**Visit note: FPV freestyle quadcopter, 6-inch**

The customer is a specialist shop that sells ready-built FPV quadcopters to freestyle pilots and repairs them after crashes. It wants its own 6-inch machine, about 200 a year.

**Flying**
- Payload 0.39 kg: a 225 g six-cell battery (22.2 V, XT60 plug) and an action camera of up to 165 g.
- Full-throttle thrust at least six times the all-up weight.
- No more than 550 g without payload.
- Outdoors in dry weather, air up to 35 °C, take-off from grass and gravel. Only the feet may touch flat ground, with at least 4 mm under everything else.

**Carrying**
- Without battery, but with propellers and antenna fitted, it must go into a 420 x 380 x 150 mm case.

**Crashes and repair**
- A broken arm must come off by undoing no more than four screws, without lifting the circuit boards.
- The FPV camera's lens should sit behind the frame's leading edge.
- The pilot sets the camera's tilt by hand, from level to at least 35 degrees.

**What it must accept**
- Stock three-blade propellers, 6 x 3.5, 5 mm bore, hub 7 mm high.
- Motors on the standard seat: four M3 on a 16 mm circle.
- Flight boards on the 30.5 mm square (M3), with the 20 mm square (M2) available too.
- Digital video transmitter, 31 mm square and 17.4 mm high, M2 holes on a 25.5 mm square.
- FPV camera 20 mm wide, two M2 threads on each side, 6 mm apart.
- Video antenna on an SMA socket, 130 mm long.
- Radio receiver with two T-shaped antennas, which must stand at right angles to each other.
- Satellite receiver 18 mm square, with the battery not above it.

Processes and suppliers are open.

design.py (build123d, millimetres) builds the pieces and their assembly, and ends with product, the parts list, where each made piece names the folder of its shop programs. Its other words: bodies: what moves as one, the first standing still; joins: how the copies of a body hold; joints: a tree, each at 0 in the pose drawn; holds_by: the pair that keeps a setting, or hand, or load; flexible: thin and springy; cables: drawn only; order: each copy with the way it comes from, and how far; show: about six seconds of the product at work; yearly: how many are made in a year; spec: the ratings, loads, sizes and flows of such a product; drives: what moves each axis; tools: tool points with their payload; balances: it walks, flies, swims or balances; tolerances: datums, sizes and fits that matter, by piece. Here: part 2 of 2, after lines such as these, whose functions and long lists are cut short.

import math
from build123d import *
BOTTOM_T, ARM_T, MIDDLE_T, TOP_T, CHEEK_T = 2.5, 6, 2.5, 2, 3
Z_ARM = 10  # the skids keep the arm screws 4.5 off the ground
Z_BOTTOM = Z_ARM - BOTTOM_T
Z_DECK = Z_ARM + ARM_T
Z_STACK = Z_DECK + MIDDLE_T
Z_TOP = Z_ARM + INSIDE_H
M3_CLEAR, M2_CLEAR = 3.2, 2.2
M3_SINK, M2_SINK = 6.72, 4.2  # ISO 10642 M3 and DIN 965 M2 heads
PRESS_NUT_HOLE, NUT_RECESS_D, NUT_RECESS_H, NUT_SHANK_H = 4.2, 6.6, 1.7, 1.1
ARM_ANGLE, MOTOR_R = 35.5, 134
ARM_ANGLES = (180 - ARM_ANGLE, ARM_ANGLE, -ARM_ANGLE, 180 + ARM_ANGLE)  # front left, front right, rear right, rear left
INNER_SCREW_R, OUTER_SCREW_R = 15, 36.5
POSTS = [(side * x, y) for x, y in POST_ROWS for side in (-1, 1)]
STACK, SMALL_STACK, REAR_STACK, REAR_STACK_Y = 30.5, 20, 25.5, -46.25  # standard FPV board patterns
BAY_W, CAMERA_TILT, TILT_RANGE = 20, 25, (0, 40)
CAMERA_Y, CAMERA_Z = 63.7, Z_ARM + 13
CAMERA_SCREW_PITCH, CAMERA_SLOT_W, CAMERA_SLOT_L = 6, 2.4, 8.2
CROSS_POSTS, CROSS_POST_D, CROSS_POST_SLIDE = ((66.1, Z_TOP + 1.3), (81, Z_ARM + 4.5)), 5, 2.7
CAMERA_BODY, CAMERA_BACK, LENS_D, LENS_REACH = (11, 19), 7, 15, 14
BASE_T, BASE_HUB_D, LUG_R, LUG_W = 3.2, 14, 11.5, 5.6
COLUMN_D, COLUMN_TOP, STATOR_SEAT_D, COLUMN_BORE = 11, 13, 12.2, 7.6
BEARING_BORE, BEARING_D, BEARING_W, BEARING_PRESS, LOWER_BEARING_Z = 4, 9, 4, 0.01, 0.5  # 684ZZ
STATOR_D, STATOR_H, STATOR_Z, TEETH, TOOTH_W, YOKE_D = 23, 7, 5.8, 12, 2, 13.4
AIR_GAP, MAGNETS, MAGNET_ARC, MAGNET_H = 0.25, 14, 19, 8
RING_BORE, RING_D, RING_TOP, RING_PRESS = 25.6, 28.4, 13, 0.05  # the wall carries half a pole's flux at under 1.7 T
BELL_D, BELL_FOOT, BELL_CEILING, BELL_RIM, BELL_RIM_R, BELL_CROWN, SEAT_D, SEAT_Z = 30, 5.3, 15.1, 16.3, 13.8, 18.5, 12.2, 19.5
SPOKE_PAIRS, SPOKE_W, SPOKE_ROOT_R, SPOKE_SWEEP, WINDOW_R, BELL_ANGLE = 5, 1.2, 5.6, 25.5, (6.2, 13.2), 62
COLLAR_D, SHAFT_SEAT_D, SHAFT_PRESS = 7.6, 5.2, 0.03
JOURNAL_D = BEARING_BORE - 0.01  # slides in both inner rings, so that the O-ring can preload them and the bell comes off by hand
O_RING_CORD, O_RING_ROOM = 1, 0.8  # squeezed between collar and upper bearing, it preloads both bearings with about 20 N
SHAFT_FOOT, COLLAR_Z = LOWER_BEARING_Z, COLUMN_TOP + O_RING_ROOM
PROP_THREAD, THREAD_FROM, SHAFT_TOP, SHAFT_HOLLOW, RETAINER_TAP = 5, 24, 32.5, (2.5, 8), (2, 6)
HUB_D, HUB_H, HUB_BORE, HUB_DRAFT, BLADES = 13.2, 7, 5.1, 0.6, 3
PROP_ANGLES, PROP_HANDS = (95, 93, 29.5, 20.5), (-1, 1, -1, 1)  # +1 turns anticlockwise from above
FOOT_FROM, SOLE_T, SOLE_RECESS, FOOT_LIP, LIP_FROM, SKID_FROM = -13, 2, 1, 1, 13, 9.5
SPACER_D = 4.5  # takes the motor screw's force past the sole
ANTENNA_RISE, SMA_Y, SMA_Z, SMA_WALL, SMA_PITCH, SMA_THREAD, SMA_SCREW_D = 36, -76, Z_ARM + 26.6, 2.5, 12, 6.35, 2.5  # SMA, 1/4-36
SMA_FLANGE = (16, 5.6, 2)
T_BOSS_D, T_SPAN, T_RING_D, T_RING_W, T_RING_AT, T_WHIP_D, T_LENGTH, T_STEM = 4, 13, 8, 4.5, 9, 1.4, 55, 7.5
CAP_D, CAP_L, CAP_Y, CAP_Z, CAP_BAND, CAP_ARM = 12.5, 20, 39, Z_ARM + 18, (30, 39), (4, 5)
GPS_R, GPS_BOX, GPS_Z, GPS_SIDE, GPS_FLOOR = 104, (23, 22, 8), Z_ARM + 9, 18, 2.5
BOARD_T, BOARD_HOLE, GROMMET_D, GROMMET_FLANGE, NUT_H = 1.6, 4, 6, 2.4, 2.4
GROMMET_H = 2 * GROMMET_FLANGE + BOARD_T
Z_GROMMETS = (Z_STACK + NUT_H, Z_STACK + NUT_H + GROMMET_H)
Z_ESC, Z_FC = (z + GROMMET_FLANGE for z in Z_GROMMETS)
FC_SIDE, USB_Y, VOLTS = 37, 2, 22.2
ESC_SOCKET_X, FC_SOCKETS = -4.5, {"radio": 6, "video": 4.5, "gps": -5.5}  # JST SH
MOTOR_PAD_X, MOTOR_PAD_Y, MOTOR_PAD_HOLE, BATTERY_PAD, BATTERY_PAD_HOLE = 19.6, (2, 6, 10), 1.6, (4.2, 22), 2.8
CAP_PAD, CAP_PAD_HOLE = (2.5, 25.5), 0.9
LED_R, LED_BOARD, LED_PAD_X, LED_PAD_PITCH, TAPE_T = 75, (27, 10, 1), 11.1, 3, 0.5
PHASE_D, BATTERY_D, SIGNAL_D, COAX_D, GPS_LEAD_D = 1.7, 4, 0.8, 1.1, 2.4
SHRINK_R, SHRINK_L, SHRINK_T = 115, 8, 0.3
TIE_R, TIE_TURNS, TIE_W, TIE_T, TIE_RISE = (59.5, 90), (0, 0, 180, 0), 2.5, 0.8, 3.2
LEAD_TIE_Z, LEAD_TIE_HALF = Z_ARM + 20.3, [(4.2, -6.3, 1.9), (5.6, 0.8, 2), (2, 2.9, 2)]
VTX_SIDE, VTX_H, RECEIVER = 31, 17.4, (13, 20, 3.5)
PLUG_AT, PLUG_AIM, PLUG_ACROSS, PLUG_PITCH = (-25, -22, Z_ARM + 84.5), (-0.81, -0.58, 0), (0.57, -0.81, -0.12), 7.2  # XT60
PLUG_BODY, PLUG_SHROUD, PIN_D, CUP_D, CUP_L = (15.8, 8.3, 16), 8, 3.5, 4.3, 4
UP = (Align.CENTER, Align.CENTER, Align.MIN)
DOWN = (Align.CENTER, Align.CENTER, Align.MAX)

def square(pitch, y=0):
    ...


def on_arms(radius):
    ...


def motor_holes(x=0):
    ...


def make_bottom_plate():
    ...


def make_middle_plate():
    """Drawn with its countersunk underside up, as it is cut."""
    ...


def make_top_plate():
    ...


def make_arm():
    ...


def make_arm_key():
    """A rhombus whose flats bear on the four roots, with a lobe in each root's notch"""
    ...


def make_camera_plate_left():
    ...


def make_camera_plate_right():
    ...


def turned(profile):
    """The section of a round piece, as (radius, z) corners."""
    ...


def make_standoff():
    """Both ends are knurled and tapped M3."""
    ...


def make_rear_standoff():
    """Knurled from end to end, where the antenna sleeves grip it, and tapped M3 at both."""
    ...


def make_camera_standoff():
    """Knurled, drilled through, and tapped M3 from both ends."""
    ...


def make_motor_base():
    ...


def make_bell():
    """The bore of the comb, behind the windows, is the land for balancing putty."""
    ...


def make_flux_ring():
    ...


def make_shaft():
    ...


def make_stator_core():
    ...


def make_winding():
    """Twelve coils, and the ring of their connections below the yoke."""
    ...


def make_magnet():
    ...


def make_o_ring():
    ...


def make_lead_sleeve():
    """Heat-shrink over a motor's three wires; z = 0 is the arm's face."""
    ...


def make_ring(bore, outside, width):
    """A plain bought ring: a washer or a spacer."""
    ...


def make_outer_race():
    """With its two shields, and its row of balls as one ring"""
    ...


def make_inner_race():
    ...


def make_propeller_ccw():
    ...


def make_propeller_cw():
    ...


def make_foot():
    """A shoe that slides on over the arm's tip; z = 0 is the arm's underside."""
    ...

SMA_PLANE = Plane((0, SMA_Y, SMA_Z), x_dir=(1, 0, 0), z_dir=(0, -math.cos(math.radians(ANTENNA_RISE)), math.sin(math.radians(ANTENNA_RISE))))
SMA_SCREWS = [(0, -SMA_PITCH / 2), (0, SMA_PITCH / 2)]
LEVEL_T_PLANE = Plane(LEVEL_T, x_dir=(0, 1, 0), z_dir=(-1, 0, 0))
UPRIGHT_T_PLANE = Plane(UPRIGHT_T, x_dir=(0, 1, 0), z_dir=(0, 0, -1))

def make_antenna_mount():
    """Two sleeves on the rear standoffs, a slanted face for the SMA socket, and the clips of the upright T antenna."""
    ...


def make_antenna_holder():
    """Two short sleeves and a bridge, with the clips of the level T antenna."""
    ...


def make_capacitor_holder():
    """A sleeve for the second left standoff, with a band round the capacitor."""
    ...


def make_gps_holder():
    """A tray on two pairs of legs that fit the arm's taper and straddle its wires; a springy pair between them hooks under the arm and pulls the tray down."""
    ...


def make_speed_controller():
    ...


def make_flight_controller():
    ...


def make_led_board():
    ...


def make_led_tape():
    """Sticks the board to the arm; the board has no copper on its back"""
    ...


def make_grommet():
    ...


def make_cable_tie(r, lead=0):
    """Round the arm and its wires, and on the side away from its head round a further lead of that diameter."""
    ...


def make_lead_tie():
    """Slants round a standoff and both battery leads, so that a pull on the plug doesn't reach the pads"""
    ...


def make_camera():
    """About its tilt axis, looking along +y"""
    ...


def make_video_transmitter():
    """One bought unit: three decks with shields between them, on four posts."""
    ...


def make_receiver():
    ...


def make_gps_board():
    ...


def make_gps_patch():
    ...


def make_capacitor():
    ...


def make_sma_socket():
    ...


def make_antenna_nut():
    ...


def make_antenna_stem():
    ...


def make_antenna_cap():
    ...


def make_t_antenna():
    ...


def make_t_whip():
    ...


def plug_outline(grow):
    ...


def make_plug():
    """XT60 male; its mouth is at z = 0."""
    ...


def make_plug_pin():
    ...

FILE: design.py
def make_plug_shroud():
    with BuildPart() as shroud:
        for z, grow in ((0, 0.3), (PLUG_SHROUD - 2, 0.2), (PLUG_SHROUD, -0.7)):
            with BuildSketch(Plane.XY.offset(-PLUG_BODY[2] - z)):
                add(plug_outline(grow))
        loft(ruled=True)
        for side in (-1, 1):  # thumb recesses
            with BuildSketch(Plane.XZ.offset(side * (PLUG_BODY[1] / 2 - 0.3))), Locations((0.8, -PLUG_BODY[2] - PLUG_SHROUD / 2 + 0.5)):
                RectangleRounded(9, 3.5, 1)
            extrude(amount=side, mode=Mode.SUBTRACT)
        with GridLocations(PLUG_PITCH, 1, 2, 1):
            Hole(CUP_D / 2, PLUG_BODY[2] + PLUG_SHROUD)
    return shroud.part


def make_screw(d, length, head, key):
    """head: its (radius, z) corners from the shank up; key: the hexagon socket across flats."""
    with BuildPart() as screw:
        revolve(turned([(0, -length), (0.38 * d, -length), (d / 2, 0.12 * d - length), *head, (0, head[-1][1])]), Axis.Z)
        with BuildSketch(Plane.XY.offset(head[-1][1])):
            RegularPolygon(key / 2, 6, major_radius=False)
        extrude(amount=-0.55 * key, mode=Mode.SUBTRACT)
    return screw.part


def make_button_screw(length):
    return make_screw(3, length, [(1.5, 0), (2.85, 0), (2.85, 0.25), (2.6, 0.66), (2, 1.25), (1.2, 1.65)], 2)


def make_sma_screw():
    return make_screw(SMA_SCREW_D, 5, [(1.25, 0), (2.35, 0), (2.35, 0.21), (2.15, 0.56), (1.65, 1.05), (0.95, 1.4)], 1.5)


def make_flush_screw(length):
    return make_screw(3, length, [(1.5, -1.86), (M3_SINK / 2, 0)], 2)


def make_m2_screw(length):
    return make_screw(2, length, [(1, 0), (1.9, 0), (1.9, 1.8), (1.75, 2)], 1.5)


def make_nut(d, flats, height, collar=0, flange=0):
    with BuildPart() as nut:
        with BuildSketch():
            RegularPolygon(flats / 2, 6, major_radius=False)
        extrude(amount=height)
        revolve(turned([(0, 0), (flats / 2, 0), (0.58 * flats, 0.06 * flats), (0.58 * flats, height - 0.06 * flats), (flats / 2, height), (0, height)]), Axis.Z, mode=Mode.INTERSECT)
        if collar:
            revolve(turned([(0, height), (0.47 * flats, height), (0.47 * flats, height + 0.6 * collar), (0.4 * flats, height + collar), (0, height + collar)]), Axis.Z)
        if flange:
            revolve(turned([(0, 0), (flange / 2, 0), (flange / 2, 0.7), (flats / 2, 1.5), (0, 1.5)]), Axis.Z)
        Hole(d / 2)
    return nut.part


def make_press_nut():
    with BuildPart() as nut:
        Cylinder(3.15, 1.5, align=UP)
        Cylinder(PRESS_NUT_HOLE / 2, 0.9, align=DOWN)
        Hole(1.5)
    return nut.part


FLIP = Rot(180, 0, 0)
ARMS = [Pos(0, 0, Z_ARM) * Rot(0, 0, a) for a in ARM_ANGLES]
MOTORS = [arm * Pos(MOTOR_R, 0, ARM_T) for arm in ARMS]
AXES = [Pos(m.position) for m in MOTORS]
PROPS = [axis * Pos(0, 0, SEAT_Z) * Rot(0, 0, a) for axis, a in zip(AXES, PROP_ANGLES)]
BEARING_Z = (LOWER_BEARING_Z, COLUMN_TOP - BEARING_W)
CAMERA = Pos(0, CAMERA_Y, CAMERA_Z) * Rot(CAMERA_TILT, 0, 0)
CAGE_X = BAY_W / 2 + CHEEK_T
SMA, PLUG = SMA_PLANE.location, Plane(PLUG_AT, x_dir=Vector(PLUG_ACROSS).project_to_plane(Plane((0, 0, 0), z_dir=PLUG_AIM)), z_dir=PLUG_AIM).location
TEES = [LEVEL_T_PLANE.location, UPRIGHT_T_PLANE.location]
GPS = ARMS[2] * Pos(GPS_R, 0, GPS_Z - Z_ARM + GPS_FLOOR)
Z_RECEIVER = Z_ARM + VTX_H - 1
PLAIN_ARMS = (0, 1, 3)  # without the GPS receiver

if __name__ == "__main__":
    arm, standoff, rear_post, cross_post, foot = make_arm(), make_standoff(), make_rear_standoff(), make_camera_standoff(), make_foot()
    base, bell, ring, shaft = make_motor_base(), make_bell(), make_flux_ring(), make_shaft()
    core, winding, magnet = make_stator_core(), make_winding(), make_magnet()
    outer_race, inner_race = make_outer_race(), make_inner_race()
    ccw, cw = make_propeller_ccw(), make_propeller_cw()
    m3x8, m3x10, m3x14, m2x5, m2x22 = make_button_screw(8), make_button_screw(10), make_button_screw(14), make_m2_screw(5), make_m2_screw(22)
    flush8, flush22 = make_flush_screw(8), make_flush_screw(22)
    m2_nut, m3_nut, lock_nut, prop_nut = make_nut(2, 4, 1.6), make_nut(3, 5.5, NUT_H), make_nut(3, 5.5, NUT_H, 1.6), make_nut(5, 8, 4.2, 1.6, 10.5)
    press_nut, washer, grommet = make_press_nut(), make_ring(2.2, 5, 0.3), make_grommet()
    led_board, led_tape, ties = make_led_board(), make_led_tape(), [make_cable_tie(r) for r in TIE_R]
    spacer, o_ring, lead_sleeve, sma_screw = make_ring(M3_CLEAR, SPACER_D, SOLE_T - SOLE_RECESS), make_o_ring(), make_lead_sleeve(), make_sma_screw()
    tee, whip, pin = make_t_antenna(), make_t_whip(), make_plug_pin()
    assembly = Compound(children=[
        Pos(0, 0, Z_BOTTOM) * make_bottom_plate(),  # Bottom plate-1
        Pos(0, 0, Z_STACK) * FLIP * make_middle_plate(),  # Middle plate-1
        Pos(0, 0, Z_TOP) * make_top_plate(),  # Top plate-1
        Pos(0, 0, Z_ARM) * make_arm_key(),  # Arm key-1
        *[place * arm for place in ARMS],  # Arm
        Plane.YZ.offset(-CAGE_X).location * make_camera_plate_left(),  # Camera plate left-1
        Plane((CAGE_X, 0, 0), x_dir=(0, -1, 0), z_dir=(-1, 0, 0)).location * make_camera_plate_right(),  # Camera plate right-1
        *[Pos(x, y, Z_ARM) * standoff for x, y in POSTS[:-2]],  # Standoff
        *[Pos(x, y, Z_ARM) * rear_post for x, y in POSTS[-2:]],  # Rear standoff
        *[Pos(-BAY_W / 2, y, z) * Rot(0, 90, 0) * cross_post for y, z in CROSS_POSTS],  # Camera standoff
        *[place * Pos(INNER_SCREW_R, 0, ARM_T - NUT_RECESS_H) * press_nut for place in ARMS],  # Press nut
        *[place * Pos(OUTER_SCREW_R, 0, -BOTTOM_T) * FLIP * press_nut for place in ARMS],  # Press nut
        *[Pos(x, y, Z_BOTTOM) * FLIP * m3x8 for x, y in on_arms(INNER_SCREW_R) + POSTS],  # Frame screw
        *[Pos(x, y, Z_TOP + TOP_T) * m3x8 for x, y in POSTS[:2]],  # Frame screw
        *[Pos(side * CAGE_X, y, z) * Rot(0, side * 90, 0) * m3x8 for side in (-1, 1) for y, z in CROSS_POSTS],  # Frame screw
        *[Pos(x, y, Z_STACK) * m3x14 for x, y in on_arms(OUTER_SCREW_R)],  # Arm screw
        *[Pos(x, y, Z_TOP + TOP_T) * flush8 for x, y in POSTS[2:]],  # Top screw
        *[Pos(x, y, Z_DECK) * FLIP * flush22 for x, y in square(STACK)],  # Stack screw
        *[Pos(x, y, Z_STACK) * m3_nut for x, y in square(STACK)],  # Stack nut
        *[Pos(x, y, z) * grommet for z in Z_GROMMETS for x, y in square(STACK)],  # Grommet
        *[Pos(x, y, Z_GROMMETS[1] + GROMMET_H) * lock_nut for x, y in square(STACK)],  # Stack lock nut
        Pos(0, 0, Z_ESC) * make_speed_controller(),  # Speed controller-1
        Pos(0, 0, Z_FC) * make_flight_controller(),  # Flight controller-1
        *[place * Pos(MOTOR_R, 0, 0) * foot for place in ARMS],  # Foot
        *[place * Pos(x, y, SOLE_RECESS - SOLE_T - ARM_T) * spacer for place in MOTORS for x, y in motor_holes()],  # Foot spacer
        *[place * base for place in MOTORS],  # Motor base
        *[place * Pos(x, y, SOLE_RECESS - SOLE_T - ARM_T) * FLIP * m3x10 for place in MOTORS for x, y in motor_holes()],  # Motor screw
        *[place * Pos(0, 0, STATOR_Z) * core for place in MOTORS],  # Motor stator
        *[place * Pos(0, 0, STATOR_Z) * winding for place in MOTORS],  # Motor winding
        *[place * Pos(SHRINK_R, 0, ARM_T) * lead_sleeve for place in ARMS],  # Motor lead sleeve
        *[place * Pos(0, 0, z) * outer_race for place in AXES for z in BEARING_Z],  # Bearing outer ring
        *[place * Pos(0, 0, z) * inner_race for place in AXES for z in BEARING_Z],  # Bearing inner ring
        *[place * shaft for place in AXES],  # Motor shaft
        *[place * Pos(0, 0, COLUMN_TOP + O_RING_ROOM / 2) * o_ring for place in AXES],  # Preload O-ring
        *[place * Rot(0, 0, BELL_ANGLE) * bell for place in AXES],  # Motor bell
        *[place * ring for place in AXES],  # Rotor flux ring
        *[place * Rot(0, 0, BELL_ANGLE + k * 360 / MAGNETS) * Pos(0, 0, STATOR_Z + MAGNET_H / 2) * magnet for place in AXES for k in range(MAGNETS)],  # Rotor magnet
        *[place * Pos(0, 0, SHAFT_FOOT - 0.3) * washer for place in AXES],  # Shaft washer
        *[place * Pos(0, 0, SHAFT_FOOT - 0.3) * FLIP * m2x5 for place in AXES],  # Shaft screw
        *[place * cw for place in PROPS[0::2]],  # Propeller CW
        *[place * ccw for place in PROPS[1::2]],  # Propeller CCW
        *[place * Pos(0, 0, HUB_H) * prop_nut for place in PROPS],  # Propeller nut
        *[place * Pos(LED_R, 0, ARM_T) * led_tape for place in ARMS],  # LED tape
        *[place * Pos(LED_R, 0, ARM_T + TAPE_T) * led_board for place in ARMS],  # LED board
        *[ARMS[k] * Pos(TIE_R[0], 0, 0) * Rot(0, 0, TIE_TURNS[k]) * ties[0] for k in PLAIN_ARMS],  # Inner cable tie
        ARMS[2] * Pos(TIE_R[0], 0, 0) * Rot(0, 0, TIE_TURNS[2]) * make_cable_tie(TIE_R[0], GPS_LEAD_D),  # GPS cable tie-1
        *[place * Pos(TIE_R[1], 0, 0) * Rot(0, 0, turn) * ties[1] for place, turn in zip(ARMS, TIE_TURNS)],  # Outer cable tie
        Pos(*POSTS[3], LEAD_TIE_Z) * Rot(0, 45, 0) * make_lead_tie(),  # Lead cable tie-1
        CAMERA * make_camera(),  # Camera-1
        *[CAMERA * Pos(side * CAGE_X, 0, way * CAMERA_SCREW_PITCH / 2) * Rot(0, side * 90, 0) * m2x5 for side in (-1, 1) for way in (-1, 1)],  # Camera screw
        Pos(0, REAR_STACK_Y, Z_ARM) * make_video_transmitter(),  # Video transmitter-1
        *[Pos(x, y, Z_BOTTOM) * FLIP * m2x22 for x, y in square(REAR_STACK, REAR_STACK_Y)],  # Transmitter screw
        *[Pos(x, y, Z_ARM + VTX_H) * m2_nut for x, y in square(REAR_STACK, REAR_STACK_Y)],  # Transmitter nut
        Pos(0, REAR_STACK_Y, Z_RECEIVER) * make_receiver(),  # Radio receiver-1
        Pos(0, 0, 0) * make_capacitor_holder(),  # Capacitor holder-1
        Pos(0, CAP_Y, CAP_Z) * Rot(90, 0, 0) * make_capacitor(),  # Capacitor-1
        ARMS[2] * make_gps_holder(),  # GPS holder-1
        GPS * make_gps_board(),  # GPS receiver-1
        GPS * Pos(0, 0, GPS_BOX[2] - GPS_FLOOR - 0.5) * make_gps_patch(),  # GPS patch-1
        Pos(0, 0, 0) * make_antenna_holder(),  # Antenna holder-1
        *[place * tee for place in TEES],  # T antenna
        *[place * turn * whip for place in TEES for turn in (Rot(0, 0, 0), FLIP)],  # T antenna whip
        Pos(0, 0, 0) * make_antenna_mount(),  # Antenna mount-1
        SMA * make_sma_socket(),  # SMA socket-1
        *[SMA * Pos(x, y, 0) * sma_screw for x, y in SMA_SCREWS],  # SMA screw
        SMA * make_antenna_nut(),  # Video antenna nut-1
        SMA * make_antenna_stem(),  # Video antenna-1
        SMA * make_antenna_cap(),  # Video antenna cap-1
        PLUG * make_plug(),  # Battery plug-1
        *[PLUG * Pos(side * PLUG_PITCH / 2, 0, 0) * pin for side in (-1, 1)],  # Battery plug pin
        PLUG * make_plug_shroud(),  # Battery plug shroud-1
    ])

CARBON, PRINTED = {"material": "phenolic laminate", "finish": "#2a2a2c plastic"}, {"material": "PA12", "finish": "#e6e4de plastic"}
ROTORS = ("front left", "front right", "rear right", "rear left")
STATOR, VIDEO_ANTENNA = "wound brushless motor stator 2307, 12 slots, 1350 KV, sensorless", "5.8 GHz LHCP video antenna, SMA, 130 mm"
T_ANTENNA, GPS_UNIT, XT60 = "2.4 GHz T dipole antenna with U.FL lead", "GPS receiver module 18 x 18, 5 V", "XT60H male battery plug 60 A"


def copies(name, first, last=None):
    return [f"{name}-{k}" for k in range(first, (last or first) + 1)]


def share(name, k, each=1):
    """The copies of a piece that belong to motor k."""
    return copies(name, k * each + 1, (k + 1) * each)


def thread(male, d, pitch, start, end):
    return {"male": male, "d": d, "pitch": pitch, "from": list(start), "to": list(end)}


def put(names, way, travel):
    return {"put": [names] if isinstance(names, str) else names, "from": [round(v, 4) for v in way], "travel": travel}


def at(place, x=0, y=0, z=0):
    return tuple((place * Pos(x, y, z)).position)


def along(place, x=0, y=0, z=0):
    return tuple(Vector(at(place, x, y, z)) - place.position)


ABOVE, BELOW, LEFT, RIGHT = (0, 0, 1), (0, 0, -1), (-1, 0, 0), (1, 0, 0)
PROPELLERS = ("Propeller CW-1", "Propeller CCW-1", "Propeller CW-2", "Propeller CCW-2")


def motor_steps(k):
    n = k + 1
    (lower, upper) = zip(share("Bearing outer ring", k, 2), share("Bearing inner ring", k, 2))
    # Each finished bell is spun on the balancer and trimmed with epoxy putty to G6.3 (0.04 g mm), before it goes on its base; the putty is not drawn
    return [{"group": f"bell {n}", "steps": [{"put": [f"Motor bell-{n}"]}, put(f"Motor shaft-{n}", BELOW, 30), put(f"Rotor flux ring-{n}", BELOW, 15),
                                             put(share("Rotor magnet", k, MAGNETS), BELOW, 15), put(f"Preload O-ring-{n}", BELOW, 15)]},
            {"group": f"motor {n}", "steps": [{"put": [f"Motor base-{n}"]}, put(list(lower), BELOW, 10), put(list(upper), ABOVE, 10),
                                              put([f"Motor stator-{n}", f"Motor winding-{n}"], ABOVE, 15), put(f"@bell {n}", ABOVE, 25),
                                              put(f"Shaft washer-{n}", BELOW, 5), put(f"Shaft screw-{n}", BELOW, 10)]},
            put(f"Foot-{n}", along(ARMS[k], 1), 45), put(f"Motor lead sleeve-{n}", ABOVE, 10), put(f"@motor {n}", ABOVE, 20),
            put(share("Foot spacer", k, 4), BELOW, 5), put(share("Motor screw", k, 4), BELOW, 15)]


def clip_in(k):
    return put([f"T antenna-{k + 1}", *share("T antenna whip", k, 2)], along(TEES[k], 0, 1), 10)


ORDER = [
    {"put": ["Bottom plate-1"]}, put(copies("Press nut", 5, 8), BELOW, 5), put("Arm key-1", ABOVE, 10),
    *[step for n in range(1, 5) for step in ({"group": f"arm {n}", "steps": [{"put": [f"Arm-{n}"]}, put(f"Press nut-{n}", ABOVE, 5)]}, put(f"@arm {n}", ABOVE, 10))],
    put(copies("Frame screw", 1, 4), BELOW, 12),
    {"group": "middle", "steps": [{"put": ["Middle plate-1"]}, put(copies("Stack screw", 1, 4), BELOW, 25), put(copies("Stack nut", 1, 4), ABOVE, 25)]},
    put("@middle", ABOVE, 10), put(copies("Arm screw", 1, 4), ABOVE, 18),
    *[step for k in range(4) for step in motor_steps(k)],
    {"group": "speed controller", "steps": [{"put": ["Speed controller-1"]}, put(copies("Grommet", 1, 4), ABOVE, 8)]}, put("@speed controller", ABOVE, 22),
    put(copies("LED tape", 1, 4), ABOVE, 5), put(copies("LED board", 1, 4), ABOVE, 5),
    {"group": "flight controller", "steps": [{"put": ["Flight controller-1"]}, put(copies("Grommet", 5, 8), ABOVE, 8)]}, put("@flight controller", ABOVE, 15),
    put(copies("Stack lock nut", 1, 4), ABOVE, 8),
    put("Video transmitter-1", ABOVE, 30), put(copies("Transmitter screw", 1, 4), BELOW, 25), put(copies("Transmitter nut", 1, 4), ABOVE, 6),
    put("Radio receiver-1", ABOVE, 10),
    {"group": "cage", "steps": [{"put": ["Camera plate left-1"]}, put(copies("Camera standoff", 1, 2), RIGHT, 10), put(copies("Frame screw", 15, 16), LEFT, 12),
                                put("Camera-1", RIGHT, 25), put("Camera plate right-1", RIGHT, 10), put(copies("Frame screw", 17, 18), RIGHT, 12),
                                put(copies("Camera screw", 1, 2), LEFT, 8), put(copies("Camera screw", 3, 4), RIGHT, 8)]},
    put("@cage", ABOVE, 40), put(copies("Standoff", 1, 6) + copies("Rear standoff", 1, 2), ABOVE, 35), put(copies("Frame screw", 5, 12), BELOW, 12),
    {"put": ["Lead cable tie-1"], "in_place": "tied"},
    {"group": "capacitor", "steps": [{"put": ["Capacitor holder-1"]}, put("Capacitor-1", (0, 1, 0), 12)]}, put("@capacitor", ABOVE, 25),
    {"group": "GPS", "steps": [{"put": ["GPS holder-1"]}, put(["GPS receiver-1", "GPS patch-1"], ABOVE, 10)]}, put("@GPS", ABOVE, 15),
    {"put": [*copies("Inner cable tie", 1, 3), "GPS cable tie-1", *copies("Outer cable tie", 1, 4)], "in_place": "tied"},
    {"group": "holder", "steps": [{"put": ["Antenna holder-1"]}, clip_in(0)]}, put("@holder", ABOVE, 40),
    {"group": "mount", "steps": [{"put": ["Antenna mount-1"]}, put("SMA socket-1", along(SMA, 0, 0, -1), 25), put(copies("SMA screw", 1, 2), along(SMA, 0, 0, 1), 8), clip_in(1)]},
    put("@mount", ABOVE, 30),
    put("Top plate-1", ABOVE, 10), put(copies("Top screw", 1, 6) + copies("Frame screw", 13, 14), ABOVE, 10),
    # The plug's leads are soldered and tied with the speed controller, and only bent up now
    put(["Battery plug-1", "Battery plug shroud-1", *copies("Battery plug pin", 1, 2)], ABOVE, 20),
    put(["Video antenna nut-1", "Video antenna-1", "Video antenna cap-1"], along(SMA, 0, 0, 1), 10),
    put(list(PROPELLERS), ABOVE, 20), put(copies("Propeller nut", 1, 4), ABOVE, 10),
]


def lead(d, finish, *points, first="frame"):
    """A cable through points; at each it heads from the one before to the one after."""
    points = [Vector(p) for p in points]
    ways = [(points[min(k + 1, len(points) - 1)] - points[max(k - 1, 0)]).normalized() for k in range(len(points))]
    return {"d": d, "finish": finish, "through": [[first if k == 0 else "frame", *([round(v, 2) for v in q] for q in (p, way))] for k, (p, way) in enumerate(zip(points, ways))]}


def over(*points):
    """Points whose heights count from the bottom plate's face."""
    return [(x, y, Z_ARM + h) for x, y, h in points]


def phase_wires(arm, k):
    """Phase k of one motor: from the winding to the LED board, and from there to the speed controller."""
    sx, sy = (math.copysign(1, v) for v in along(arm, 1)[:2])
    lane, lying = (1 - k) * sx * sy, ARM_T + PHASE_D / 2 + 0.1
    pad, z = lying + TAPE_T + LED_BOARD[2] - 0.1, Z_ESC + BOARD_T + PHASE_D / 2
    sleeved = ARM_T + SHRINK_T + PHASE_D / 2
    outer = [(MOTOR_R - 8.3, 1.75, ARM_T + 3.3), *[(SHRINK_R + k * SHRINK_L / 2, 1.75, sleeved) for k in (1.3, 0.9, -0.9)], (TIE_R[1] + 8, 1.75, lying + 0.3),
             (TIE_R[1], 2.4, pad - 0.1), (LED_R + LED_PAD_X, LED_PAD_PITCH, pad)]
    inner = [(LED_R - LED_PAD_X, LED_PAD_PITCH, pad), (TIE_R[0], 2.4, pad - 0.1), (TIE_R[0] - 7, 1.9, pad)]
    sweep = [(30 + 0.2 * k, 27.6 - 1.8 * k, z - 3.8), (22 + 1.3 * k, 23 - 1.3 * k, z - 0.2), (MOTOR_PAD_X + 1.75 * k, 14.5 - 2 * k, z + 0.1), (MOTOR_PAD_X, MOTOR_PAD_Y[2 - k], z)]
    on_arm = lambda points: [at(arm, r, lane * v, h) for r, v, h in points]
    return [lead(PHASE_D, BLACK, *on_arm(outer)), lead(PHASE_D, BLACK, *on_arm(inner), *[(sx * x, sy * y, h) for x, y, h in sweep])]


# Rails
# Battery, 22.2 V (25.2 full), 56 A lasting and 140 A in bursts of some seconds: XT60 plug (60 A, 180 A in bursts), two 12 AWG leads, speed controller.
#   There: the capacitor, on its own legs; a flat clamp (32.5 V); a four-terminal 0.2 milliohm 5 W shunt (3.9 W at 140 A), read to 160 A.
#   Each motor: a bridge of six 40 V transistors, 14 A lasting and 35 A peak; three 20 AWG wires by way of its LED board. No brake or encoder: back-EMF sensing.
#   At full throttle the 1350 KV winding settles with its propeller at 25,000 rpm, 0.2 N m and 30 A, so 120 A in all.
#   Flight controller: battery volts, four throttle signals and the current reading, by the eight-way lead.
# 10 V, 1.5 A, from the flight controller: video transmitter, which feeds the camera by its coaxial lead and the antenna by the SMA pigtail.
# 5 V, 1.5 A, from the flight controller: radio receiver with its two T antennas, and GPS receiver; a serial port each.
# 4.5 V, from the 5 V rail or from USB, by a diode each: only the flight controller's own 3.3 V regulator.
# 3.3 V on each board: processors, gyro, barometer, memory. The stop is the radio's disarm switch and failsafe; the plug isolates the battery.
# The signal leads end in JST SH and U.FL plugs, which are not drawn
BLACK, RED, YELLOW, WHITE = "black rubber", "#c8283c rubber", "#e0c030 rubber", "white rubber"
Z_PADS, Z_ESC_SOCKET, Z_FC_SOCKET, Z_RADIO = Z_ESC + BOARD_T, Z_ESC + BOARD_T + 1.2, Z_FC + BOARD_T + 1.2, Z_RECEIVER + RECEIVER[2] / 2
FC_EDGE, PLUG_BACK, RADIO_END = FC_SIDE / 2 - 1, -PLUG_BODY[2] - PLUG_SHROUD, RECEIVER[1] / 2
LOOP_R, LOOP = (Z_FC_SOCKET - Z_ESC_SOCKET) / 2, [math.radians(a) for a in range(0, 181, 45)]
CABLES = [
    *[wire for place in ARMS for k in range(3) for wire in phase_wires(place, k)],
    lead(BATTERY_D, RED, (*BATTERY_PAD, Z_PADS + BATTERY_D / 2),
         *over((11.5, 21.9, 17), (16.7, 21.9, 18.9), (23, 22.5, 26), (26.5, 23, 37), (29, 20.5, 50), (31, 17, 65), (28.5, 13, 78), (19.5, 5.5, 86), (9, -2, 85.5)),
         at(PLUG, PLUG_PITCH / 2, 0, PLUG_BACK - 6), at(PLUG, PLUG_PITCH / 2, 0, -PLUG_BODY[2] - CUP_L)),
    lead(BATTERY_D, BLACK, (-BATTERY_PAD[0], BATTERY_PAD[1], Z_PADS + BATTERY_D / 2),
         *over((2, 21.9, 20.6), (9, 21.9, 21), (13.8, 21.8, 21.8), (19.5, 20, 26.3), (24.5, 17.8, 33.5), (28, 15, 42), (29, 11, 58), (24.5, 11, 73), (16, 11.5, 82), (7, 5.5, 85)),
         at(PLUG, -PLUG_PITCH / 2, 0, PLUG_BACK - 6), at(PLUG, -PLUG_PITCH / 2, 0, -PLUG_BODY[2] - CUP_L)),
    *[lead(SIGNAL_D, colour, (x, CAP_Y - CAP_L / 2, CAP_Z), (x, CAP_PAD[1] + 1.1, CAP_Z - 0.9), (x, CAP_PAD[1], Z_PADS)) for colour, x in ((RED, CAP_PAD[0]), (BLACK, -CAP_PAD[0]))],
    *[lead(SIGNAL_D, colour, (x, -20, Z_ESC_SOCKET), *[(x, -22 - LOOP_R * math.sin(a), Z_ESC_SOCKET + LOOP_R * (1 - math.cos(a))) for a in LOOP], (x, -FC_EDGE, Z_FC_SOCKET))
      for k, colour in enumerate((RED, BLACK, WHITE, WHITE, WHITE, WHITE, YELLOW)) for x in [ESC_SOCKET_X - 3.5 + k]],
    *[wire for k, colour in enumerate((RED, BLACK, YELLOW, WHITE)) for wire in (
        lead(SIGNAL_D, colour, (FC_SOCKETS["radio"] + k - 1.5, -FC_EDGE, Z_FC_SOCKET), (FC_SOCKETS["radio"] + k - 1.5, -23, Z_FC_SOCKET), (k + 1, -31, Z_RADIO + 1), (k, REAR_STACK_Y + RADIO_END, Z_RADIO)),
        lead(SIGNAL_D, colour, (FC_EDGE, FC_SOCKETS["video"] + k - 2.5, Z_FC_SOCKET),
             *over((21.5 + 0.5 * k, k - 0.5, 22.8), (21 + 0.9 * k, -7, 24.2), (19.5 + k, -26, 21), (19.5 + k, -38 - 0.5 * k, 14.5), (VTX_SIDE / 2 - 1.5, REAR_STACK_Y + 2 - k, 12.6))))],
    lead(GPS_LEAD_D, BLACK, (FC_EDGE, FC_SOCKETS["gps"], Z_FC_SOCKET), *over((24.5, -7.5, 21), (28, -15.5, 17.5)),
         *[at(ARMS[2], *p) for p in ((45, -2.5, 13.5), (53.5, -5.2, 8.4), (TIE_R[0], -5.5, ARM_T + GPS_LEAD_D / 2), (65, -6.4, 7.5), (76, -6, 9.3), (87, -1.5, 13))],
         at(GPS, -GPS_SIDE / 2, 0, 2.8)),
    lead(1.5, BLACK, at(CAMERA, 0, -CAMERA_BACK), *over((0, 50, 7), (1, 38, 6), (3, 22, 9.5), (3, 0, 9.5), (2.5, -17, 9.5), (1, -26, 8), (0, REAR_STACK_Y + VTX_SIDE / 2 - 1.5, 7.6)), first="camera"),
    lead(COAX_D, BLACK, at(SMA, z=-9), *over((0, -63.5, 18)), (0, REAR_STACK_Y - RADIO_END - 2, Z_RECEIVER + COAX_D / 2)),
    lead(COAX_D, BLACK, at(TEES[0], T_STEM), *over((-9.5, -75, 6), (-6, -73, 9.3), (-4, -68, 12.5), (-4, -63.6, 15.8)), (-4, -60, Z_RADIO - 0.2), (-4, REAR_STACK_Y - RADIO_END, Z_RADIO)),
    lead(COAX_D, BLACK, at(TEES[1], T_STEM), *over((17, -78, 23.5), (18, -77, 17), (15, -77.5, 12.5), (9, -76.5, 10.8), (5, -73, 11), (4, -68, 12.5), (4, -63.6, 15.8)),
         (4, -60, Z_RADIO - 0.2), (4, REAR_STACK_Y - RADIO_END, Z_RADIO)),
]

product = {
    "name": "FPV freestyle quadcopter drone, 6 inch",
    "yearly": 200,
    "pieces": {
        "Bottom plate": {"folder": "bottom_plate", **CARBON},
        "Middle plate": {"folder": "middle_plate", **CARBON},
        "Top plate": {"folder": "top_plate", **CARBON},
        "Arm key": {"folder": "arm_key", **CARBON},
        "Arm": {"folder": "arm", **CARBON},
        "Camera plate left": {"folder": "camera_plate_left", **CARBON},
        "Camera plate right": {"folder": "camera_plate_right", **CARBON},
        "Standoff": {"folder": "standoff", "material": "aluminium 6061-T6", "finish": "#d9a02a anodised aluminium"},
        "Rear standoff": {"folder": "rear_standoff", "material": "aluminium 6061-T6", "finish": "#d9a02a anodised aluminium"},
        "Camera standoff": {"folder": "camera_standoff", "material": "aluminium 6061-T6", "finish": "aluminium"},
        "Motor base": {"folder": "motor_base", "material": "aluminium 7075-T6", "finish": "aluminium"},
        "Motor bell": {"folder": "motor_bell", "material": "aluminium 7075-T6", "finish": "aluminium"},
        "Rotor flux ring": {"folder": "flux_ring", "material": "mild steel S235", "finish": "zinc steel"},
        "Motor shaft": {"folder": "motor_shaft", "material": "titanium grade 2", "finish": "stainless steel",
                        "threads": [thread(True, PROP_THREAD, 0.8, (0, 0, SHAFT_TOP), (0, 0, THREAD_FROM))]},
        "Foot": {"folder": "foot", **PRINTED},
        "Antenna mount": {"folder": "antenna_mount", **PRINTED},
        "Antenna holder": {"folder": "antenna_holder", **PRINTED},
        "Capacitor holder": {"folder": "capacitor_holder", **PRINTED},
        "GPS holder": {"folder": "gps_holder", **PRINTED},
        "Speed controller": {"folder": "speed_controller", "material": "FR4", "finish": "black plastic"},
        "Flight controller": {"folder": "flight_controller", "material": "FR4", "finish": "black plastic"},
        "LED board": {"folder": "led_board", "material": "FR4", "finish": "white plastic"},
        "LED tape": {"folder": "led_tape", "material": "foam", "finish": "black foam"},
        # Screws without a lock nut take medium thread-lock, except the camera's, which are reset by hand
        "Press nut": {"bought": "CLINCH M3"},  # a knurled-shank nut for laminate
        "Frame screw": {"bought": "ISO7380 M3x8", "finish": "stainless steel"},
        "Arm screw": {"bought": "ISO7380 M3x14", "finish": "stainless steel"},
        "Motor screw": {"bought": "ISO7380 M3x10"},
        "Top screw": {"bought": "ISO10642 M3x8", "finish": "stainless steel"},
        "Stack screw": {"bought": "ISO10642 M3x22", "finish": "blackened steel"},
        "Stack nut": {"bought": "ISO4032 M3"},
        "Stack lock nut": {"bought": "ISO10511 M3", "finish": "blackened steel"},
        "Shaft screw": {"bought": "ISO4762 M2x5"},
        "Shaft washer": {"bought": "ISO7089 M2"},
        "Camera screw": {"bought": "ISO4762 M2x5", "finish": "stainless steel"},
        "SMA screw": {"bought": "ISO7380 M2.5x5", "finish": "stainless steel"},
        "Transmitter screw": {"bought": "ISO4762 M2x22", "finish": "blackened steel"},
        "Transmitter nut": {"bought": "ISO4032 M2", "finish": "blackened steel"},
        "Foot spacer": {"bought": "plain spacer for M3, 3.2 x 4.5 x 1", "material": "stainless steel 304", "finish": "stainless steel", "grams": 0.06},
        "Preload O-ring": {"bought": "ORING 4x1", "material": "rubber NBR"},
        # The propellers are the catalogue spares that pilots change after a crash; both hands are translucent smoke
        "Propeller CW": {"bought": "three-blade propeller 6 x 3.5, clockwise, 5 mm bore, balanced", "material": "PC", "finish": "#8f8f8c plastic", "grams": 5.1},
        "Propeller CCW": {"bought": "three-blade propeller 6 x 3.5, anticlockwise, 5 mm bore, balanced", "material": "PC", "finish": "#8f8f8c plastic", "grams": 5.1},
        "Propeller nut": {"bought": "flanged nylon-insert lock nut M5, low", "material": "aluminium 7075-T6", "finish": "black paint", "grams": 0.7,
                          "threads": [thread(False, PROP_THREAD, 0.8, (0, 0, 0), (0, 0, 5.8))]},
        "Bearing outer ring": {"bought": "BEARING 684"},
        "Bearing inner ring": {"bought": "BEARING 684"},
        "Motor stator": {"bought": STATOR, "material": "electrical steel M270-35A", "finish": "#30352f paint", "grams": 9.7},
        "Motor winding": {"bought": STATOR, "material": "copper", "finish": "copper", "grams": 7.3},
        "Rotor magnet": {"bought": "neodymium arc magnet N52SH 4.1 x 8 x 1", "material": "neodymium", "finish": "nickel", "grams": 0.25},
        "Grommet": {"bought": "silicone stack grommet M3 for a 4 mm hole", "material": "silicone", "finish": "#3f6482 rubber", "grams": 0.15},
        "Inner cable tie": {"bought": "cable tie 2.5 x 100", "material": "PA6", "finish": "black plastic", "grams": 0.2, "flexible": True},
        "Outer cable tie": {"bought": "cable tie 2.5 x 100", "material": "PA6", "finish": "black plastic", "grams": 0.2, "flexible": True},

        "GPS cable tie": {"bought": "cable tie 2.5 x 100", "material": "PA6", "finish": "black plastic", "grams": 0.2, "flexible": True},
        "Motor lead sleeve": {"bought": "heat-shrink sleeve 4.8, 8 long", "material": "PVC", "finish": "black plastic", "grams": 0.05, "flexible": True},
        "Lead cable tie": {"bought": "cable tie 2.5 x 100", "material": "PA6", "finish": "black plastic", "grams": 0.2, "flexible": True},
        "Camera": {"bought": "digital FPV camera, 20 mm", "material": "aluminium 6061-T6", "finish": "black paint", "grams": 9,
                   "threads": [thread(False, 2, 0.4, (side * BAY_W / 2, 0, z), (side * (BAY_W / 2 - 4), 0, z))
                               for side in (-1, 1) for z in (-CAMERA_SCREW_PITCH / 2, CAMERA_SCREW_PITCH / 2)]},
        "Video transmitter": {"bought": "digital video transmitter 5.8 GHz, 7 to 26 V 8 W, 25.5 mm holes", "material": "aluminium 6061-T6", "finish": "#26272a paint", "grams": 22},
        "Radio receiver": {"bought": "2.4 GHz diversity radio receiver 5 V, sleeved", "material": "FR4", "finish": "black plastic", "grams": 2},
        "Capacitor": {"bought": "low-ESR electrolytic capacitor 1000 uF 35 V, 12.5 x 20", "material": "aluminium 6061-T6", "finish": "#55504f plastic", "grams": 4},
        "GPS receiver": {"bought": GPS_UNIT, "material": "FR4", "finish": "#35352f plastic", "grams": 2},
        "GPS patch": {"bought": GPS_UNIT, "material": "ceramic", "finish": "#9b7b5a plastic", "grams": 3.5},
        "T antenna": {"bought": T_ANTENNA, "material": "PVC", "finish": "black plastic", "grams": 0.9},
        "T antenna whip": {"bought": T_ANTENNA, "material": "copper", "finish": "#d0d0d0 plastic", "grams": 0.1},
        "SMA socket": {"bought": "SMA flange socket with U.FL lead", "material": "brass C360", "finish": "brass", "grams": 3,
                       "threads": [thread(True, SMA_THREAD, 0.706, (0, 0, 6), (0, 0, 0)),
                                   *[thread(False, SMA_SCREW_D, 0.45, (x, y, -SMA_WALL), (x, y, -SMA_WALL - SMA_FLANGE[2])) for x, y in SMA_SCREWS]]},
        "Video antenna nut": {"bought": VIDEO_ANTENNA, "material": "brass C360", "finish": "brass", "grams": 2,
                              "threads": [thread(False, SMA_THREAD, 0.706, (0, 0, 2.3), (0, 0, 6))]},
        "Video antenna": {"bought": VIDEO_ANTENNA, "material": "PVC", "finish": "black plastic", "grams": 6},
        "Video antenna cap": {"bought": VIDEO_ANTENNA, "material": "PC", "finish": "clear", "grams": 1},
        "Battery plug": {"bought": XT60, "material": "PA6", "finish": "#f2b92c plastic", "grams": 1.6},
        "Battery plug pin": {"bought": XT60, "material": "brass C360", "finish": "brass", "grams": 1.2},
        "Battery plug shroud": {"bought": XT60, "material": "PA6", "finish": "#5c5c5e plastic", "grams": 0.7},
    },
    "bodies": {
        "frame": ["Bottom plate-1"],
        "camera": ["Camera-1", *copies("Camera screw", 1, 4)],
        **{f"{name} rotor": [PROPELLERS[k], *share("Rotor magnet", k, MAGNETS), *share("Bearing inner ring", k, 2),
                             *[f"{piece}-{k + 1}" for piece in ("Motor bell", "Motor shaft", "Rotor flux ring", "Preload O-ring", "Shaft washer", "Shaft screw", "Propeller nut")]]
           for k, name in enumerate(ROTORS)},
    },
    "joins": [
        *[join for n in range(1, 5) for join in (
            [f"Press nut-{n}", f"Arm-{n}", "press"], [f"Press nut-{n + 4}", "Bottom plate-1", "press"],
            [f"Motor stator-{n}", f"Motor base-{n}", "glue"], [f"Motor shaft-{n}", f"Motor bell-{n}", "press"], [f"Rotor flux ring-{n}", f"Motor bell-{n}", "press"],
            *[[name, f"Rotor flux ring-{n}", "glue"] for name in share("Rotor magnet", n - 1, MAGNETS)],
            *[[name, f"Motor base-{n}", "press"] for name in share("Bearing outer ring", n - 1, 2)],  # a light press with retaining compound
            [f"Shaft screw-{n}", f"Motor shaft-{n}", "glue"],  # medium thread-lock, which a key undoes
            [f"LED tape-{n}", f"Arm-{n}", "glue"], [f"LED board-{n}", f"LED tape-{n}", "glue"],
            [f"Outer cable tie-{n}", f"Arm-{n}", "tie"])],
        *[[f"Inner cable tie-{n}", f"Arm-{k + 1}", "tie"] for n, k in enumerate(PLAIN_ARMS, 1)], ["GPS cable tie-1", "Arm-3", "tie"],
        *[[sleeve, post, "press"] for sleeve in ("Antenna mount-1", "Antenna holder-1") for post in copies("Rear standoff", 1, 2)],
        ["Radio receiver-1", "Video transmitter-1", "glue"],  # double-sided foam tape
        ["Capacitor-1", "Capacitor holder-1", "glue"], ["Capacitor holder-1", "Standoff-3", "press"],
        ["Lead cable tie-1", "Standoff-4", "tie"], ["GPS holder-1", "Arm-3", "snap"], ["GPS receiver-1", "GPS holder-1", "glue"],
        ["T antenna-1", "Antenna holder-1", "snap"], ["T antenna-2", "Antenna mount-1", "snap"],
    ],
    "joints": [
        *[{"name": name, "type": "hinge", "on": "frame", "moves": f"{name} rotor", "at": at(AXES[k], z=STATOR_Z + STATOR_H / 2), "axis": [0, 0, 1]} for k, name in enumerate(ROTORS)],
        # The camera has no pivot: its four screws slide opposite ways in their slots
        {"name": "camera tilt", "type": "hinge", "on": "frame", "moves": "camera", "at": [0, CAMERA_Y, CAMERA_Z], "axis": [1, 0, 0],
         "range": [a - CAMERA_TILT for a in TILT_RANGE], "holds_by": ["Camera screw-1", "Camera plate left-1"]},
    ],
    "drives": [{"joint": name, "by": [f"Motor stator-{k + 1}", f"Rotor flux ring-{k + 1}"], "rated": 0.08, "peak": 0.2, "speed": 150000} for k, name in enumerate(ROTORS)],
    "tools": [{"on": "Top plate-1", "at": [0, 0, Z_TOP + TOP_T], "payload_kg": 0.39}],  # battery and action camera
    "balances": True,
    "tolerances": {
        "Motor base": {"general": "ISO 2768-fH", "datums": [[BASE_HUB_D / 2 - 1, 0, 0], [BEARING_D / 2, 0, COLUMN_TOP - 2]], "features": [
            *[{"at": [(BEARING_D - BEARING_PRESS) / 2, 0, z + BEARING_W / 2], "size": "JS6", "position": 0.02} for z in BEARING_Z],
            *[{"at": [(COLUMN_BORE + BEARING_D) / 4, 0, z], "place": 0.02} for z in (BEARING_Z[0] + BEARING_W, BEARING_Z[1])],
            {"at": [COLUMN_D / 2, 0, STATOR_Z + 2], "size": "h7"}]},
        "Motor shaft": {"general": "ISO 2768-fH", "datums": [[JOURNAL_D / 2 - 0.6, 0, SHAFT_FOOT], [JOURNAL_D / 2, 0, STATOR_Z]], "features": [
            {"at": [COLLAR_D / 2 - 0.5, 0, COLLAR_Z], "place": 0.02},
            {"at": [JOURNAL_D / 2, 0, STATOR_Z], "size": "h6"},
            {"at": [(SHAFT_SEAT_D + SHAFT_PRESS) / 2, 0, BELL_CEILING + 2], "size": "js6"}]},
        "Motor bell": {"general": "ISO 2768-fH", "features": [
            {"at": [SHAFT_SEAT_D / 2, 0, BELL_CEILING + 2], "size": "H7"}, {"at": [RING_D / 2, 0, STATOR_Z + 2], "size": "H7", "position": 0.03}]},
        "Rotor flux ring": {"general": "ISO 2768-fH", "features": [{"at": [(RING_D + RING_PRESS) / 2, 0, STATOR_Z + 2], "size": "h6"}]},
    },
    "cables": CABLES,
    "order": ORDER,
    "show": [
        {"move": {"camera tilt": TILT_RANGE[0] - CAMERA_TILT}, "seconds": 0.7},
        {"move": {"camera tilt": 10}, "seconds": 0.8},
        {"light": True, "seconds": 0.3},
        {"move": {name: hand * 360 for name, hand in zip(ROTORS, PROP_HANDS)}, "seconds": 1.2},
        {"move": {name: hand * 2880 for name, hand in zip(ROTORS, PROP_HANDS)}, "seconds": 3, "steady": True},
    ],
    "spec": {"grams": 430, "volts": VOLTS, "mates": [["Middle plate-1", "holes 30.5"], ["Arm-1", "PCD 16"]]},  # the mass, without battery, is an estimate
}
